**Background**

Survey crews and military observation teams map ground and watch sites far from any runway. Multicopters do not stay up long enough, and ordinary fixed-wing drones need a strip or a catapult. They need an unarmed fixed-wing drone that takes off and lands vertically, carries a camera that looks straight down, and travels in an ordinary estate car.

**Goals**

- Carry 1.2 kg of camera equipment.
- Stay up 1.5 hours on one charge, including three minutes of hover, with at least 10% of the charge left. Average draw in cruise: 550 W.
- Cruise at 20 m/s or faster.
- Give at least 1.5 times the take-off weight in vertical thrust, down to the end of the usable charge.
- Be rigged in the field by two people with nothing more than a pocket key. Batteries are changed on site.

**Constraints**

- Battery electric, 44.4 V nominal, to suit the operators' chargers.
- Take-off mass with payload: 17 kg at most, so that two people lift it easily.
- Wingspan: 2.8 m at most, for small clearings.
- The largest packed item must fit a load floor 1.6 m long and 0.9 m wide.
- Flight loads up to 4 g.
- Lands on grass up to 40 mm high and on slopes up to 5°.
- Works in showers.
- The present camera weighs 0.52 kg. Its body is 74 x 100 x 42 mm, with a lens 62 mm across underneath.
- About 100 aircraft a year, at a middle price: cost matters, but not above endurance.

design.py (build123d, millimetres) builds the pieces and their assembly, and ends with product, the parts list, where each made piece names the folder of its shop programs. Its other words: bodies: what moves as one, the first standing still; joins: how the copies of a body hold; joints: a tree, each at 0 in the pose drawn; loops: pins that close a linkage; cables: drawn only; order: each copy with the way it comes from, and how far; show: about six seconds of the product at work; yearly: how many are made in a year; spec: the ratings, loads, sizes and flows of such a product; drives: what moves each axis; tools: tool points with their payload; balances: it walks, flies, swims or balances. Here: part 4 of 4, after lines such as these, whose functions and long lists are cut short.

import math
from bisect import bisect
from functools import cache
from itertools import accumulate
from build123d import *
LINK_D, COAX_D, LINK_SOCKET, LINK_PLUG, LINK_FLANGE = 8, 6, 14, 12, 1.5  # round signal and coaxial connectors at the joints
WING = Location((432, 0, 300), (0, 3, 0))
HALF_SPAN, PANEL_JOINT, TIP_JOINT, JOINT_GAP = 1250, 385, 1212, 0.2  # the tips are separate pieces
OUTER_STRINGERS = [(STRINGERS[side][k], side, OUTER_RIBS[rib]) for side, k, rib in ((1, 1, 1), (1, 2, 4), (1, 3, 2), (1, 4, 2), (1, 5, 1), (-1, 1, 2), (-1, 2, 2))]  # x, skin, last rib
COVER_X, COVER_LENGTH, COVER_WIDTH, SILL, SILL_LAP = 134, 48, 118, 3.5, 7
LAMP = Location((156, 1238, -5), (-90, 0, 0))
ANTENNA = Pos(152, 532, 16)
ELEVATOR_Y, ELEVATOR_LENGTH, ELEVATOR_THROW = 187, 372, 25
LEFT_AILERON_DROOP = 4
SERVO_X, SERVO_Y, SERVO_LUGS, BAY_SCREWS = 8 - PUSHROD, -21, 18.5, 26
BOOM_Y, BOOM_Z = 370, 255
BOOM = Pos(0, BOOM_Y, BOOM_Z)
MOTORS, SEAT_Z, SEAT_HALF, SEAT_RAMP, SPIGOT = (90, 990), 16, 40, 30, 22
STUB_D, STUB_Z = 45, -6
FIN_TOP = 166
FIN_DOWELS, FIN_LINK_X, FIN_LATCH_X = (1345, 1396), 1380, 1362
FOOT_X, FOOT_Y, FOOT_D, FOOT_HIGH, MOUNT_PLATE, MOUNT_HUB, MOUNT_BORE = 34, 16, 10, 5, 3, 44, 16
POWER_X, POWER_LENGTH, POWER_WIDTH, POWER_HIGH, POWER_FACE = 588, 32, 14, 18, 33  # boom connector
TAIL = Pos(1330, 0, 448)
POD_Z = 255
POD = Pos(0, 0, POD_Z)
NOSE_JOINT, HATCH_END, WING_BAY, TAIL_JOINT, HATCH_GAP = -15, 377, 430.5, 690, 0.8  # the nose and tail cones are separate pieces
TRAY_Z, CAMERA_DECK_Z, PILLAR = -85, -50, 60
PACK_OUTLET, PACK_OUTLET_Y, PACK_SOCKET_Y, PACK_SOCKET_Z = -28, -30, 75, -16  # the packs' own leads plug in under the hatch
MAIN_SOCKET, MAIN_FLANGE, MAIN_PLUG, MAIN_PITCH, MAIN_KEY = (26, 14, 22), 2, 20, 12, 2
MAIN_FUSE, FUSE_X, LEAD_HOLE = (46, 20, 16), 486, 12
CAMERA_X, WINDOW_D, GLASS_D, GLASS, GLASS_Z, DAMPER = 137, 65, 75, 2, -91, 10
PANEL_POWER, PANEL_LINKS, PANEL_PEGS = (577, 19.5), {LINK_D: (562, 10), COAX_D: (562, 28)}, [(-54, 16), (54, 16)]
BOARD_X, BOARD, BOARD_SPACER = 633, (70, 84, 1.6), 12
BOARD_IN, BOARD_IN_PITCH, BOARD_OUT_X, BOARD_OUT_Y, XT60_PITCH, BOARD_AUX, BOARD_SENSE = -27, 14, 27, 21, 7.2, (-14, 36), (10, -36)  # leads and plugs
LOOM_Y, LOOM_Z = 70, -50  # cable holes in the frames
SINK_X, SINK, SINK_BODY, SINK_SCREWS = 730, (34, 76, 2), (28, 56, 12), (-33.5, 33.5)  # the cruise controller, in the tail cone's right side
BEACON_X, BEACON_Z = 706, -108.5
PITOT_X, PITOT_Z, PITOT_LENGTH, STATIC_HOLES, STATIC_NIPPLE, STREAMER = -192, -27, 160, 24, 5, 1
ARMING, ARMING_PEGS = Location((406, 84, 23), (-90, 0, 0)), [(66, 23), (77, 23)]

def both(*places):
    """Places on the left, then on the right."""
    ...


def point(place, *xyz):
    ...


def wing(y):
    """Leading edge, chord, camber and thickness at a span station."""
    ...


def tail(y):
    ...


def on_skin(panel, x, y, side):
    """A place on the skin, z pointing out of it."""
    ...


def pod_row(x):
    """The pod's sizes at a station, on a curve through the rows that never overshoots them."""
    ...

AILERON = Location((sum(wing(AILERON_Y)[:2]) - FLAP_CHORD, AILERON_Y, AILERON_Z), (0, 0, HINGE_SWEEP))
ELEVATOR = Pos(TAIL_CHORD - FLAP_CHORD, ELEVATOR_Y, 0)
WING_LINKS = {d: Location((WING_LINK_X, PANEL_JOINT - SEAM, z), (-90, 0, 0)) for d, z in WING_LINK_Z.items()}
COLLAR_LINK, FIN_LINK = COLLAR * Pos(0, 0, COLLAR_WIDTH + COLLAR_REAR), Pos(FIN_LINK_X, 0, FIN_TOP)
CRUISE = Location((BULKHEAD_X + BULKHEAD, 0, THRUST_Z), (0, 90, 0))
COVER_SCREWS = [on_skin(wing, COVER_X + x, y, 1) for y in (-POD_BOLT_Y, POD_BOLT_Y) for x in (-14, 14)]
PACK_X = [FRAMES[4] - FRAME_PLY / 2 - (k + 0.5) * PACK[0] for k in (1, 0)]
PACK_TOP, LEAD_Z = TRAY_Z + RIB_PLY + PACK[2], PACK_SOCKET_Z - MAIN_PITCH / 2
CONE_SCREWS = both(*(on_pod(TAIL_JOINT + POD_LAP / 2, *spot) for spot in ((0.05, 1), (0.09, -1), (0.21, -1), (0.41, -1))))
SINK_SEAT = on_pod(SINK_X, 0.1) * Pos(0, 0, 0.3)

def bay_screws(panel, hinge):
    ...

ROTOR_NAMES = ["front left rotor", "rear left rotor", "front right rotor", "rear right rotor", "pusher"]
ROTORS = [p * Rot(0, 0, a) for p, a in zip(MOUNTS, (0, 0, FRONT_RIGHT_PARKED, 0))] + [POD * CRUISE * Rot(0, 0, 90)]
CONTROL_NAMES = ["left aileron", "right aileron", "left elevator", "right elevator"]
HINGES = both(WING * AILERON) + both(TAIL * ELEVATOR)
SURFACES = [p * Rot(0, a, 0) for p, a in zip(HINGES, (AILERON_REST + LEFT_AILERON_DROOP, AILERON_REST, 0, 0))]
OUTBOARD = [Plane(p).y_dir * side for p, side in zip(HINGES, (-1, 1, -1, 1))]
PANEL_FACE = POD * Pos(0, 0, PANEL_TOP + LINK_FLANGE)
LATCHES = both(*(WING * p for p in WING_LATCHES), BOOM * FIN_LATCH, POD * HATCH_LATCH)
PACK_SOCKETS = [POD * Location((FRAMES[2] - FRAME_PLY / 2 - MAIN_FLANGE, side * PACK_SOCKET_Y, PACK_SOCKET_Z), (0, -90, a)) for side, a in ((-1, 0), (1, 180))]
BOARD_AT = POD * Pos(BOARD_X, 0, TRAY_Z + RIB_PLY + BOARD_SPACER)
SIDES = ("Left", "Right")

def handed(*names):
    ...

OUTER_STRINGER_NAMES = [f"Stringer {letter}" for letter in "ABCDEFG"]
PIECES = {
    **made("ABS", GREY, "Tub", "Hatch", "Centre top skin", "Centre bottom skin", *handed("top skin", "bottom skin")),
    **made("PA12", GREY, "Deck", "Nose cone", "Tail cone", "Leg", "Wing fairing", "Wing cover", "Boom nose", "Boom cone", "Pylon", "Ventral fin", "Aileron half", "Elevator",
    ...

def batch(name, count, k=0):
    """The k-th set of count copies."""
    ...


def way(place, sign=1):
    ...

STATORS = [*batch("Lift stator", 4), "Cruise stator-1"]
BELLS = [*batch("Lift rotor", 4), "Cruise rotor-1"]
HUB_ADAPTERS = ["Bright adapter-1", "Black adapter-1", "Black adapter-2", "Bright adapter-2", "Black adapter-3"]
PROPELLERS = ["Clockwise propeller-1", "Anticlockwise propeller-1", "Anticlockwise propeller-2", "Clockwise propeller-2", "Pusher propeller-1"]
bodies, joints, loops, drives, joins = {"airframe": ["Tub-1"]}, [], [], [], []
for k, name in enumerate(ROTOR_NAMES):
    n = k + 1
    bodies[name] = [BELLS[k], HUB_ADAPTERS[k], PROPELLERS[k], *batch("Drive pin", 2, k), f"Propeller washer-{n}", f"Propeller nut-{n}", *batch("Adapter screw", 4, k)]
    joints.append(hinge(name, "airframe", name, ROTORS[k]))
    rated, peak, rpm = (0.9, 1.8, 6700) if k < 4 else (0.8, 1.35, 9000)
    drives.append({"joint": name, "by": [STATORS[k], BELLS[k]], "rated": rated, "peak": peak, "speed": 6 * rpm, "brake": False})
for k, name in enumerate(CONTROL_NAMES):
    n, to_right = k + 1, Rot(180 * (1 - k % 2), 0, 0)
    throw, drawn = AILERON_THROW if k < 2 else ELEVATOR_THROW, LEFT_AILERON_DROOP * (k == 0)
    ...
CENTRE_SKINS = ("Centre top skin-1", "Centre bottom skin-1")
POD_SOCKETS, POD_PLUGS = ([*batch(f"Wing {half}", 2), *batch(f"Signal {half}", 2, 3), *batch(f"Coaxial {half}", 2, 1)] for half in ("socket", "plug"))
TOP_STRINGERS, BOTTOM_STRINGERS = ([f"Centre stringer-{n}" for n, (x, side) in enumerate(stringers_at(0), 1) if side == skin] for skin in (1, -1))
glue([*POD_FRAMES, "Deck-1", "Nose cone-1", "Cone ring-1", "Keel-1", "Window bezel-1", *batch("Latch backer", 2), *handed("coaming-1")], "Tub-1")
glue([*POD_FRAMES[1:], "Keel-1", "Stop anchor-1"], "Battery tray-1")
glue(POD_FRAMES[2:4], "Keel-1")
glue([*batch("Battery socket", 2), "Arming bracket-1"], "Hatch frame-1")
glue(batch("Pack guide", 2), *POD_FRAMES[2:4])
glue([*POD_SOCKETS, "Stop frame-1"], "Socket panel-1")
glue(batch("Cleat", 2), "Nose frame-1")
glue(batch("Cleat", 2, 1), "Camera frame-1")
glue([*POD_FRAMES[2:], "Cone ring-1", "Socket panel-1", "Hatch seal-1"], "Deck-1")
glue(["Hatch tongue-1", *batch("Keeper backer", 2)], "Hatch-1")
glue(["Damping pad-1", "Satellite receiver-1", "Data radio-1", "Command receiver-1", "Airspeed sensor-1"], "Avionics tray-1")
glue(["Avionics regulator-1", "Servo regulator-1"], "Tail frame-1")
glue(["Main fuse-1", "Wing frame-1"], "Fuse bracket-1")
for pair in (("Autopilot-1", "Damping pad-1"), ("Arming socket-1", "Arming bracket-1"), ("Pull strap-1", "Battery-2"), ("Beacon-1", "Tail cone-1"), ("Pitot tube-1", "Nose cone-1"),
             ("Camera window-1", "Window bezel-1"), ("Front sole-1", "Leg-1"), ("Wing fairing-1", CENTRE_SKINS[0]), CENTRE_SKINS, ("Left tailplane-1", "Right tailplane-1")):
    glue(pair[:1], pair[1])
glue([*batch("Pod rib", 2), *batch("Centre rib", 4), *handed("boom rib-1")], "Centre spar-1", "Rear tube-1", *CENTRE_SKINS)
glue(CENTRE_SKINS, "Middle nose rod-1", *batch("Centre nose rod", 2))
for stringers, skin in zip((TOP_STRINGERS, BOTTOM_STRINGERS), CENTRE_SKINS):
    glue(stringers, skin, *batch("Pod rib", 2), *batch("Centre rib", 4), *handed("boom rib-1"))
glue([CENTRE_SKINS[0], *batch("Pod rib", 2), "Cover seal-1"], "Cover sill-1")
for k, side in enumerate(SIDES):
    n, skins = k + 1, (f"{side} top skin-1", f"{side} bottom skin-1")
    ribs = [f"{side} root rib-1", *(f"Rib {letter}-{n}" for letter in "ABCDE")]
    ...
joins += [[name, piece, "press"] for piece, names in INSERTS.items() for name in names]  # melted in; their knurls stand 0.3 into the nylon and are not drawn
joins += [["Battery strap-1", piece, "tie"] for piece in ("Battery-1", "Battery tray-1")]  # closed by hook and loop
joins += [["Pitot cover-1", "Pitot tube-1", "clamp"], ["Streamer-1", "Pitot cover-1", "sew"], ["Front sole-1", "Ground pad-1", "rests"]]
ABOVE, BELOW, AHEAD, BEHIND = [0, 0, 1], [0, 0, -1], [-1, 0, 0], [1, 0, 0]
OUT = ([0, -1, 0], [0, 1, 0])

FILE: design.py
def put(what, side=None, travel=30):
    step = {"put": [what] if isinstance(what, str) else list(what)}
    return step | {"from": list(side), "travel": travel} if side else step


def group(name, steps, side, travel):
    return [{"group": name, "steps": steps}, put(f"@{name}", side, travel)]


def fit_control(k, cover, screws):
    n, under, aft, out = k + 1, way(HINGES[k], -1), list(Plane(HINGES[k]).x_dir), list(OUTBOARD[k])
    hinges = [put(pair, -Plane(SURFACES[k]).x_dir) for pair in zip(batch("Hinge eye", 2, k), batch("Hinge fork", 2, k))]
    second_half = [put(f"Aileron half-{2 * n}", Plane(SURFACES[k]).y_dir)] if k < 2 else []
    surface = [put(bodies[CONTROL_NAMES[k]][0]), *second_half, put(f"Horn-{n}", way(SURFACES[k], -1)), *hinges]
    return [put([f"Servo-{n}", f"Servo arm-{n}"], under), put(batch("Servo screw", 2, k), under), put(cover, under),
            *(put(name, way(place)) for name, place in zip(batch("Bay screw", 2, k), both(*screws)[2 * (k % 2):])),
            *group(CONTROL_NAMES[k], surface, aft, 40),
            put([f"Pushrod-{n}", *batch("Link ball", 2, k)], under), put(batch("Link screw", 2, k), out, 14), put(batch("Link nut", 2, k), list(-OUTBOARD[k]), 8)]


def fit_latch(k):
    return [put([f"Latch-{k + 1}", f"Keeper-{k + 1}"], way(LATCHES[k])), put(batch("Latch screw", 4, k), way(LATCHES[k]))]


def fit_propeller(k):
    up = way(ROTORS[k])
    return [put(HUB_ADAPTERS[k], up), put(batch("Adapter screw", 4, k), up), *(put(name, up) for name in (batch("Drive pin", 2, k), PROPELLERS[k], f"Propeller washer-{k + 1}", f"Propeller nut-{k + 1}"))]

def build_pod():
    """The chassis carries every socket, the fuse and the board, and is wired on the bench; no lead passes through the deck."""
    chassis = [put("Battery tray-1"), put("Wing frame-1", AHEAD, 330), put("Hatch frame-1", AHEAD, 200), put("Camera frame-1", AHEAD), put("Stop frame-1", BEHIND, 100), put("Tail frame-1", BEHIND),
               put(batch("Board spacer", 4), ABOVE), put(batch("Board screw", 4), BELOW), put("Power board-1", ABOVE, 130), put(batch("Board screw", 4, 1), ABOVE),
               put(batch("Pack guide", 2), AHEAD, 220), put(["Fuse bracket-1", "Socket panel-1"], AHEAD, 10), put("Arming bracket-1", BEHIND),
               put(["Avionics regulator-1", "Servo regulator-1", "Main fuse-1", *POD_SOCKETS], ABOVE, 90), put(batch("Battery socket", 2), AHEAD), put("Arming socket-1", OUT[1]),
               *group("stop anchor", [put("Stop anchor-1"), put("Stop insert-1", ABOVE)], BELOW, 30)]
    camera = [put("Camera-1"), put(batch("Damper", 4), BELOW), put("Camera deck-1", BELOW, 60), put(batch("Pillar", 4), ABOVE, 70), put(batch("Deck screw", 8), BELOW)]
    deck = [put("Deck-1"), put(batch("Deck insert", 2), BELOW)]
    ring = [put("Cone ring-1"), *(put(name, way(p)) for name, p in zip(batch("Cone insert", 8), CONE_SCREWS))]
    motor = [put("Bulkhead-1"), put([STATORS[4], BELLS[4]], BEHIND), put(batch("Motor screw", 4, 4), AHEAD)]
    cone = [put("Tail cone-1"), put(batch("Bulkhead insert", 4), AHEAD, 100), *group("cruise motor", motor, AHEAD, 150), put(batch("Bulkhead screw", 4), AHEAD, 100), put("Beacon-1", BELOW),
            *(put(what, way(SINK_SEAT)) for what in (batch("Controller insert", 2), "Cruise controller-1", batch("Controller screw", 2)))]
    leg = [put("Leg-1"), put(batch("Barrel nut", 2), OUT[1]), put("Front sole-1", BELOW)]
    return [put("Tub-1"), put(["Keel-1", "Window bezel-1"], ABOVE, 120), put("Camera window-1", ABOVE, 120), put("Latch backer-1", OUT[1]), put("Latch backer-2", OUT[0]),
            put("Nose cone-1", ABOVE, 80), put("Pitot tube-1", BEHIND, 160), *group("cone ring", ring, AHEAD, 40),
            *group("chassis", chassis, ABOVE, 130), put("Nose frame-1", ABOVE, 110), put(batch("Cleat", 4), ABOVE, 70), put(batch("Cleat insert", 4), ABOVE), put(handed("coaming-1"), ABOVE),
            *group("camera", camera, ABOVE, 110), put(batch("Cleat screw", 4), ABOVE, 70),
            put("Avionics tray-1", ABOVE), put(batch("Tray screw", 4), ABOVE),
            put(["Damping pad-1", "Satellite receiver-1", "Data radio-1", "Command receiver-1", "Airspeed sensor-1"], ABOVE), put("Autopilot-1", ABOVE, 50),
            *group("leg", leg, BELOW, 30), put(batch("Leg washer", 2), ABOVE, 150), put(batch("Leg bolt", 2), ABOVE, 150), *group("deck", deck, ABOVE, 90),
            put("Hatch seal-1", ABOVE, 70), *group("tail cone", cone, BEHIND, 40), *(put(name, way(p)) for name, p in zip(batch("Cone screw", 8), CONE_SCREWS))]


def build_centre_wing():
    steps = [put("Centre spar-1")]
    for k, side in enumerate(SIDES):
        steps += [put(name, OUT[k], 360) for name in (f"Pod rib-{k + 1}", *batch("Centre rib", 2, k), f"{side} boom rib-1")]
        steps += [put(f"Boom socket-{k + 1}", BELOW), put([f"Signal socket-{3 * k + 1}", f"Coaxial socket-{k + 1}"], OUT[k])]
    steps += [put("Rear tube-1", OUT[1], 790), put([*TOP_STRINGERS, *batch("Short stringer", 2)], way(WING)), put(BOTTOM_STRINGERS, way(WING, -1)),
              put("Cover sill-1", way(WING * on_skin(wing, COVER_X, 0, 1))), put(["Middle nose rod-1", *batch("Centre nose rod", 2), *batch("Pod dowel", 2)], AHEAD, 40),
              put(CENTRE_SKINS[1], way(WING, -1)), put(CENTRE_SKINS[0], way(WING), 40), put("Wing fairing-1", ABOVE), put("Cover seal-1", way(WING))]
    # It goes forward onto its dowels with the trailing edge raised, and is then laid on the saddle.
    return [{"group": "centre wing", "steps": steps},
            {"put": ["@centre wing"], "path": [[15, 0, 0], [0, 0, 60]], "turn": {"at": [WING_BAY - 5, 0, WING.position.Z], "axis": [0, -1, 0], "angle": 1.5}}]


def build_boom(k):
    n = k + 1
    steps = [put(f"Boom-{n}"), put(f"Hardpoint-{n}", BEHIND, 560), put(f"Boom plug-{n}", ABOVE, 50), put(batch("Plug screw", 2, k), ABOVE), put(f"Pylon-{n}", ABOVE),
             put(f"Boom nose-{n}", AHEAD, 120), put(f"Boom cone-{n}", BEHIND, 120), put(batch("Seat insert", 8, k), ABOVE), put(batch("Lift controller", 2, k), ABOVE, 60),
             put(f"Collar-{n}", BEHIND), put(f"Socket disc-{n}", BEHIND), put(f"Signal socket-{3 * k + 2}", BEHIND)]
    for m in (2 * k, 2 * k + 1):
        motor = [put(f"Motor mount-{m + 1}"), put([STATORS[m], BELLS[m]], ABOVE), put(batch("Motor screw", 4, m), BELOW)]
        steps += [*group(f"{ROTOR_NAMES[m]} motor", motor, ABOVE, 30), put(batch("Mount screw", 4, m), ABOVE, 45)]
    return group(f"{SIDES[k].lower()} boom", steps, BELOW, 40)


def build_fin(k):
    n = k + 1
    steps = [put(f"{SIDES[k]} fin-1"), put(f"Signal plug-{3 * k + 2}", AHEAD, 60), put([f"Signal socket-{3 * k + 3}", *batch("Fin dowel", 2, k)], ABOVE),
             put(f"Ventral spar-{n}", BELOW, 60), put(f"Ventral fin-{n}", BELOW, 240), put(f"Sole-{n}", BELOW)]
    return [*group(f"{SIDES[k].lower()} fin", steps, BEHIND, 50), put(f"Lock screw-{n}", OUT[k])]


def build_tailplane():
    steps = [put("Tail spar-1")]
    for k, side in enumerate(SIDES):
        steps += [put(f"{side} tailplane-1", OUT[k], 370), put(f"Signal plug-{3 * k + 3}", BELOW), *fit_control(k + 2, f"{side} elevator cover-1", [TAIL * p for p in bay_screws(tail, ELEVATOR)])]
    return group("tailplane", steps, ABOVE, 40)


def build_panel(k):
    n, side, aft = k + 1, SIDES[k], list(Plane(HINGES[k]).x_dir)
    steps = [put(f"Outer spar-{n}"), put(f"Wing joiner-{n}", OUT[1 - k], 130), put(f"{side} root rib-1", OUT[1 - k], 160), put([f"Wing dowel-{n}", f"Signal plug-{3 * k + 1}", f"Coaxial plug-{n}"], OUT[1 - k]),
             *(put(f"Rib {letter}-{n}", OUT[k], 470) for letter in "ABCD"), *(put(f"{name}-{n}", way(WING, row[1])) for name, row in zip(OUTER_STRINGER_NAMES, OUTER_STRINGERS)),
             put(f"Rib E-{n}", way(WING, -1)), put(f"Outer nose rod-{n}", AHEAD), put(f"{side} bottom skin-1", way(WING, -1)),
             put(f"{side} servo frame-1", way(WING)), put(f"Aileron spar-{n}", way(WING)), put(batch("Hinge lug", 2, k), aft),
             *group(f"{side.lower()} top skin", [put(f"{side} top skin-1"), put(f"{side} radome-1", way(WING, -1)), put(f"Antenna-{n}", way(WING, -1))], way(WING), 40),
             put(f"{side} tip-1", OUT[k]), put(f"{side} lamp-1", OUT[k]), *fit_control(k, f"{side} aileron cover-1", [WING * p for p in bay_screws(wing, AILERON)])]
    return group(f"{side.lower()} wing panel", steps, OUT[k], 140)


order = [
    *build_pod(), *build_centre_wing(), put([f"Wing washer-{n}" for n in (1, 4)], ABOVE), put([f"Wing bolt-{n}" for n in (1, 3)], ABOVE, 60), put(POD_PLUGS, ABOVE, 50),
    put("Wing cover-1", way(WING)), *(put(name, way(WING * p)) for name, p in zip(batch("Cover screw", 4), COVER_SCREWS)),
    *build_boom(0), *build_boom(1), put([f"Wing washer-{n}" for n in (2, 3, 5, 6)], ABOVE), put(["Wing bolt-2", "Wing bolt-4", *batch("Long wing bolt", 2)], ABOVE, 60),
    *build_fin(0), *build_fin(1), *build_tailplane(), *build_panel(0), *build_panel(1),
    {"group": "rear pack", "steps": [put("Battery-2"), put("Pull strap-1", ABOVE, 70)]},
    *({"put": [what], "path": [[300 - x, 0, 0], [0, 0, 170]]} for what, x in (("@rear pack", PACK_X[1]), ("Battery-1", PACK_X[0]))),
    *(put(name, ABOVE, 100) for name in ("Battery stop-1", "Stop washer-1", "Stop bolt-1")), {"put": ["Battery strap-1"], "in_place": "wound"}, {"put": batch("Battery plug", 2), "path": [[-30, 0, 0], [0, 0, 120]]},
    {"group": "hatch", "steps": [put("Hatch-1"), put("Hatch tongue-1", BELOW, 50), put("Keeper backer-1", OUT[1]), put("Keeper backer-2", OUT[0])]},
    put("@hatch", [0.8, 0, 0.6], 90) | {"turn": {"at": [NOSE_JOINT, 0, POD_Z + pod_row(NOSE_JOINT)[2]], "axis": [0, -1, 0], "angle": 15}},
    *(step for k in range(len(LATCHES)) for step in fit_latch(k)), *(step for k in range(5) for step in fit_propeller(k)),
    *group("pitot cover", [put("Pitot cover-1"), put("Streamer-1", OUT[0])], AHEAD, 70), put("Ground pad-1", BELOW),
    put("Arming plug-1", OUT[1], 20),  # last, so that the propellers are fitted with no power on
]


# ---------------------------------------------------------------- harness
def lead(d, colour, corners, place=Pos(0, 0, 0), side=1):
    """A cable along straight runs, with bends of 3.2 diameters' radius."""
    points = [Vector(p.X, side * p.Y, p.Z) for p in (point(place, *corner) for corner in corners)]
    ways = [(b - a).normalized() for a, b in zip(points, points[1:])]
    through = [(points[0], ways[0])]
    rooms = [(b - a).length * (0.97 if k in (0, len(ways) - 1) else 0.49) for k, (a, b) in enumerate(zip(points, points[1:]))]
    for corner, before, after, *room in zip(points[1:], ways, ways[1:], rooms, rooms[1:]):
        back = min(max(3.2 * d * math.tan(math.radians(before.get_angle(after)) / 2), 5), *room)
        through += [(corner - before * back, before), (corner + after * back, after)]
    return {"d": d, "finish": f"{colour} rubber", "through": [["airframe", list(p), list(w)] for p, w in (*through, (points[-1], ways[-1]))]}


def loom(y, z, *onward):
    """From the autopilot down the side of the pod, through the frames' cable holes."""
    return [(204, y, 284), (234 - y, y, 284), (234 - y, LOOM_Y, 276), (z + 50, LOOM_Y, z), *onward]


# 44.4 V: 56 A in hover, 128 A at full lift, 196 A with all five motors at their peak; the autopilot holds the sum to 125 A. Two packs > 150 A sockets, in series through the isolating plug
#   > 125 A fuse > power board, 8 AWG. Pulling the plug cuts every drive. Each fuse is under the rating of its plugs and silicone wire, and bears the peak for a minute.
#   board J2, J4: 70 A fuse each > 10 AWG > 80 A wing and boom connectors > 12 AWG > four 60 A controllers > three phases to each lift motor (40 A peak, sensorless).
#   board J3 (XT60): 30 A fuse > 14 AWG > 60 A controller > three phases (36 A peak) and the parking sensor's lead to the cruise motor.
# 5 V, 5 A: 2 A fuse, board J5 > avionics regulator > autopilot > satellite receiver, data radio, command receiver and airspeed sensor, each on its own lead.
# 8 V, 10 A: 3 A fuse, board J6 > servo regulator > beacon, and the autopilot's servo rail > camera, wing leads (aileron servo, tip lamp)
#   and boom leads (two throttle signals, elevator servo); a servo takes 1.5 A at stall.
# Each SMA jack of the data radio > RG316 > coaxial connectors under the wing cover and at the panel joint > the antenna in that wing.
# Board J7 gives pack voltage (53 mV a volt) and current (15 mV an ampere) to the autopilot's 3.3 V inputs. Grey leads have several cores, with their return.
# The leads into the tail cone have slack to draw it 60 mm off. The plugs at each controller, and the lacing of the leads, are not drawn
BOARD_TOP, FACE_Z = BOARD_AT.position.Z + BOARD[2], PANEL_FACE.position.Z
IN_X, OUT_X, CUP_Z, WING_Z, COAX_Y = BOARD_X + BOARD_IN, BOARD_X + BOARD_OUT_X, FACE_Z - 14, 299, LOOM_Y - 4
FRONT_OUTLET, REAR_OUTLET = (x + PACK_OUTLET for x in PACK_X)
OUTLET_Z, MAIN_Z = POD_Z + PACK_TOP + 6, POD_Z + LEAD_Z
PLUG_END, SOCKET_END = (point(PACK_SOCKETS[1], 0, 0, z).X for z in (MAIN_PLUG, -MAIN_SOCKET[2]))
KEY_FRONT, KEY_REAR = (point(POD * ARMING, x, 0, -MAIN_SOCKET[2]) for x in (-MAIN_PITCH / 2, MAIN_PITCH / 2))


def pole_run(side, level, *stations):
    """Points in line with the upper (level 1) or lower (-1) pole of a battery socket."""
    return [(x, side * PACK_SOCKET_Y, POD_Z + PACK_SOCKET_Z + level * MAIN_PITCH / 2) for x in stations]


def into_controller(x, y, reach):
    """The last run into the cruise controller's inner face."""
    return [point(POD * SINK_SEAT, x, y, -SINK_BODY[2] - depth) for depth in (reach, 0)]


cables = [
    lead(5.5, "red", [(FRONT_OUTLET, PACK_OUTLET_Y - 5, OUTLET_Z), (296, PACK_OUTLET_Y - 5, OUTLET_Z), *pole_run(-1, 1, 296, PLUG_END)]),
    lead(5.5, "black", [(FRONT_OUTLET, PACK_OUTLET_Y + 5, OUTLET_Z), (286, PACK_OUTLET_Y + 5, OUTLET_Z), *pole_run(-1, -1, 286, PLUG_END)]),
    lead(5.5, "red", [(REAR_OUTLET, PACK_OUTLET_Y - 5, OUTLET_Z), (472, PACK_OUTLET_Y - 5, OUTLET_Z), (412, 25, OUTLET_Z), (286, 25, OUTLET_Z), *pole_run(1, -1, 286, PLUG_END)]),
    lead(5.5, "black", [(REAR_OUTLET, PACK_OUTLET_Y + 5, OUTLET_Z), (476, PACK_OUTLET_Y + 5, OUTLET_Z), (416, 35, OUTLET_Z), (296, 35, OUTLET_Z), *pole_run(1, 1, 296, PLUG_END)]),
    *(lead(5.5, colour, [*pole_run(side, 1, SOCKET_END, 450), (450, side * PACK_SOCKET_Y, 280), (450, side * 40, 280), (key.X, side * 40, key.Z), key])
      for side, colour, key in ((1, "black", KEY_REAR), (-1, "red", KEY_FRONT))),
    lead(5.5, "red", pole_run(1, -1, SOCKET_END, FUSE_X - MAIN_FUSE[0] / 2)),
    *(lead(5.5, colour, [*pole_run(1, -1, x, IN_X), (IN_X, BOARD_IN_PITCH / 2, MAIN_Z), (IN_X, BOARD_IN_PITCH / 2, BOARD_TOP)], side=side)
      for side, colour, x in ((1, "red", FUSE_X + MAIN_FUSE[0] / 2), (-1, "black", SOCKET_END))),
    lead(2.5, "grey", loom(19, 198, (630, LOOM_Y, 198), (662, 39, 207), (684, 30, 207), (684, -25, 185), (706, -25, 185), *into_controller(-9, 22, 18))),
    lead(2.5, "grey", loom(19, 198, (622, LOOM_Y, 198), (BOARD_X + BOARD_SENSE[0], -BOARD_SENSE[1], 212), (BOARD_X + BOARD_SENSE[0], -BOARD_SENSE[1], BOARD_TOP)), side=-1),
    lead(2, "grey", [(665, 47, 257), (665, 34, 257), (700, 30, 262), (716, -40, 255), (716, -40, 180), (BEACON_X, 0, 172), (BEACON_X, 0, POD_Z + BEACON_Z + 9)]),
    *(lead(4, "white", [(PITOT_X + PITOT_LENGTH, y, 228), (5 - y / 2, y, 228), (55 - y / 2, 39.5 + y, 277), (97, 39.5 + y, 277)]) for y in (0, STATIC_NIPPLE)),  # pitot and static hoses
    lead(3, "grey", [(174, 0, 240), (226, 0, 240), (226, 0, 279), (204, 0, 279)]),
    lead(2, "grey", [(106, 0, 285.5), (106, 0, 304), (134, 0, 304), (134, 0, 287)]),
    lead(2, "grey", [(116, 42, 282), (116, 42, 302), (134, 13, 302), (134, 13, 287)]),
    lead(2, "grey", [(182, 42, 280), (182, 42, 302), (194, 13, 302), (194, 13, 287)]),
    lead(2, "grey", [(182, -42, 283), (182, -42, 302), (194, -13, 302), (194, -13, 287)]),
    *(lead(d, colour, [*(point(POD * CRUISE, x, y, z) for z in (0, -26 - y)), *into_controller(7 - y, across, 14)])
      for d, colour, x, y, across in (*((3, "black", 19, y, -14) for y in (-3.2, 0, 3.2)), (2, "grey", -19, 0, -22))),
]
for pole, colour in ((-1, "black"), (1, "red")):
    y = pole * XT60_PITCH / 2
    cables.append(lead(3.5, colour, [(OUT_X, y, BOARD_TOP), (OUT_X, y, 228), (682, y, 228), (698 + y, y - 32, 228), (702 + y, y - 32, 196), *into_controller(-6 + y, 8, 20)]))
    for side in (-1, 1):
        x, y = PANEL_POWER
        y, out = y - pole * BOARD_IN_PITCH / 2, BOARD_OUT_Y - pole * BOARD_IN_PITCH / 2
        cables.append(lead(5, colour, [(OUT_X, out, BOARD_TOP), (OUT_X, out, 222), (606, y, CUP_Z), (x + POWER_WIDTH / 2, y, CUP_Z)], side=side))
        x, y = x + 3 * pole, PANEL_POWER[1] + POWER_LENGTH / 2
        cables.append(lead(5, colour, [(x, y, 297), (x, 72, 297), (x + 16, 108, 297), (x + 8, 144, 296), (x + 8, 275, 296), (x + 6, 330, WING_Z), (x + 6, 363, WING_Z)], side=side))
        for end, esc_x in zip((-1, 1), MOTORS):
            x = POWER_X + 9 * end
            cables.append(lead(4.5, colour, [(x, 4 * pole, POWER_FACE - POWER_HIGH), (x, 4 * pole, -4), (POWER_X + 140 * end, 7 * pole, -20), (esc_x - 33 * end, 7 * pole, -20)], BOOM, side))
        aux_x = BOARD_X + BOARD_AUX[0] + 1.25 * pole
        cables.append(lead(1.6, colour, [(aux_x, BOARD_AUX[1], BOARD_TOP), (aux_x, BOARD_AUX[1], 214), (644, 54, 240 - 2 * pole), (660, 54, 240 - 2 * pole)], side=side))
for side in (-1, 1):
    (link_x, link_y), (coax_x, coax_y), (power_x, power_y) = *PANEL_LINKS.values(), PANEL_POWER
    under, over = FACE_Z - LINK_SOCKET, FACE_Z + LINK_PLUG
    socket, coax_socket = ([point(WING * p, 0, 0, -LINK_SOCKET - reach) for reach in (40, 0)] for p in WING_LINKS.values())
    plug, coax_plug = ([point(p, 0, 0, LINK_PLUG + reach) for reach in (0, 23)] for p in WING_LINKS.values())
    joint, jack = COLLAR_LINK.position.X, 7 * side - 42
    to_panel = [(213, COAX_Y, 258), (262, COAX_Y, 206), (coax_x, COAX_Y, 206), (coax_x, COAX_Y, under - 9), (coax_x, coax_y, under - 9), (coax_x, coax_y, under)]
    cables += [lead(2.5, "brown", corners, place, side) for place, corners in (
        (Pos(0, 0, 0), [(196, side * jack, 277), (213, side * jack, 277), (213, side * jack, 258), *to_panel]),
        (Pos(0, 0, 0), [(coax_x, coax_y + COAX_D / 2, over - 3), (coax_x + 3, 42, over - 3), (coax_x + 3, 66, over - 3), (572, 140, 304), (572, 270, 304), *coax_socket]),
        (WING, [*coax_plug, point(ANTENNA, 0, -50, -1), point(ANTENNA, 0, -22, -1)]))]
    cables += [lead(d, "grey", corners, place, side) for d, place, corners in (
        (3.5, Pos(0, 0, 0), loom(10, 209, (616, LOOM_Y, 209), (616, 62, CUP_Z), (616, 33, CUP_Z), (power_x + POWER_WIDTH / 2, 33, CUP_Z))),
        (3.5, Pos(0, 0, 0), [(power_x + 3, power_y + POWER_LENGTH / 2, 303), (power_x + 3, 72, 303), (594, 108, 304), (590, 144, 303), (590, 275, 303), (596, 330, WING_Z), (596, 363, WING_Z)]),
        (3, Pos(0, 0, 0), loom(5, 214, (542, LOOM_Y, 214), (542, LOOM_Y, under - 10), (link_x, link_y, under - 10), (link_x, link_y, under))),
        (3, Pos(0, 0, 0), [(link_x, link_y, over), (link_x, link_y, over + 12), (link_x + 4, 44, 304), (link_x + 4, 66, 304), (576, 140, 307), (576, 270, 298), *socket]),
        (3, Pos(0, 0, 0), loom(15, 203.5, (624, LOOM_Y, 203.5), (644, 64, 228), (660, 64, 228))),
        (2.5, WING, [*plug, (155, 520, 8), (158, 870, 6.5), point(AILERON, SERVO_X, -38, 0)]),
        (2, WING, [*plug, (140, 520, 8), (143, 1000, 7), (145, 1120, 6.5), point(LAMP, 0, -8, -22), point(LAMP, 0, 0, -5)]),
        (2.5, BOOM, [(POWER_X + 13, 0, POWER_FACE - POWER_HIGH), (POWER_X + 13, 0, 4), (900, 0, 2), (940, 14, -4), (1062, 14, -4), (1098, 0, STUB_Z), (joint - LINK_SOCKET, 0, STUB_Z)]),
        (2.5, BOOM, [(joint + LINK_PLUG, 0, STUB_Z), (1196, 0, STUB_Z), (1226, -13.5, STUB_Z), (1252, -13.5, STUB_Z), (1278, 0, -2), (1295, 0, 30), (1360, -3.2, 128), (FIN_LINK_X - 1, -2, FIN_TOP - LINK_SOCKET)]),
        (2.5, TAIL, [(50, BOOM_Y, -15), (50, BOOM_Y, 1), (52, 240, 0), (60, ELEVATOR_Y - 3, 0)]),
        *((2, BOOM, [(POWER_X + 3 * end, 0, POWER_FACE - POWER_HIGH), (POWER_X + 3 * end, 0, -8), (POWER_X + 140 * end, 0, -20), (x - 33 * end, 0, -20)]) for end, x in zip((-1, 1), MOTORS)))]
    cables += [lead(3, "black", [(x + 33 * end, y, -17), (x + 62 * end, y, -17), (x + 62 * end, y, 3), (x + 27 * end, y, 3), (x + 27 * end, y, SEAT_Z + FOOT_HIGH + MOUNT_PLATE)], BOOM, side)
               for end, x in zip((-1, 1), MOTORS) for y in (-3.2, 0, 3.2)]


def flight(turns, pusher, roll, pitch):
    """Turns of the lift rotors and the pusher since the start, and the angles of the controls."""
    lift = {name: 360 * turns * sense for name, sense in zip(ROTOR_NAMES, (-1, 1, 1, -1))}
    return lift | {"pusher": -360 * pusher, "left aileron": roll - LEFT_AILERON_DROOP, "right aileron": -roll, "left elevator": pitch, "right elevator": pitch}


product = {
    "name": "Twin-boom VTOL fixed-wing observation drone",
    "yearly": 100,
    "pieces": PIECES,
    "bodies": bodies,
    "joins": joins,
    "joints": joints,
    "loops": loops,
    "drives": drives,
    "tools": [{"on": "Camera deck-1", "at": [CAMERA_X, 0, POD_Z + CAMERA_DECK_Z], "payload_kg": 1.2}],  # in all, of which the camera drawn takes 0.52
    "balances": True,
    "cables": cables,
    "order": order,
    "show": [
        {"light": True, "seconds": 0.3},
        {"move": flight(0, 0, 20, -25), "seconds": 0.7},
        {"move": flight(0, 0, -20, 25), "seconds": 0.8},
        {"move": flight(3, 0, 0, 0), "seconds": 1.3, "steady": True},
        {"move": flight(6, 3, 0, -12), "seconds": 1.2, "steady": True},
        {"move": flight(6, 7, 15, 8), "seconds": 1.2, "steady": True},
        {"move": flight(9, 8, LEFT_AILERON_DROOP, 0), "seconds": 1.2},
    ],
    # Its 1110 Wh give three minutes of hover at 2470 W and an hour and a half on the wing at 550 W, with 15% left. Each lift rotor pulls up to 60 N.
    # At 4 g the top skin carries 5.1 MPa and would buckle between its stringers at 7.8; spars (84 MPa) and joiners (115 MPa) stay under half of their yield,
    # and the pod hangs on each dowel with 170 N, which leaves its two bolts almost unloaded.
    "spec": {"grams": 14000, "size": [None, 2 * HALF_SPAN, None], "volts": 44.4, "watts": 550, "run_hours": 1.5,
             "loads": [{"on": f"Motor mount-{n}", "newtons": 60, "way": ABOVE} for n in (1, 2)]},
}
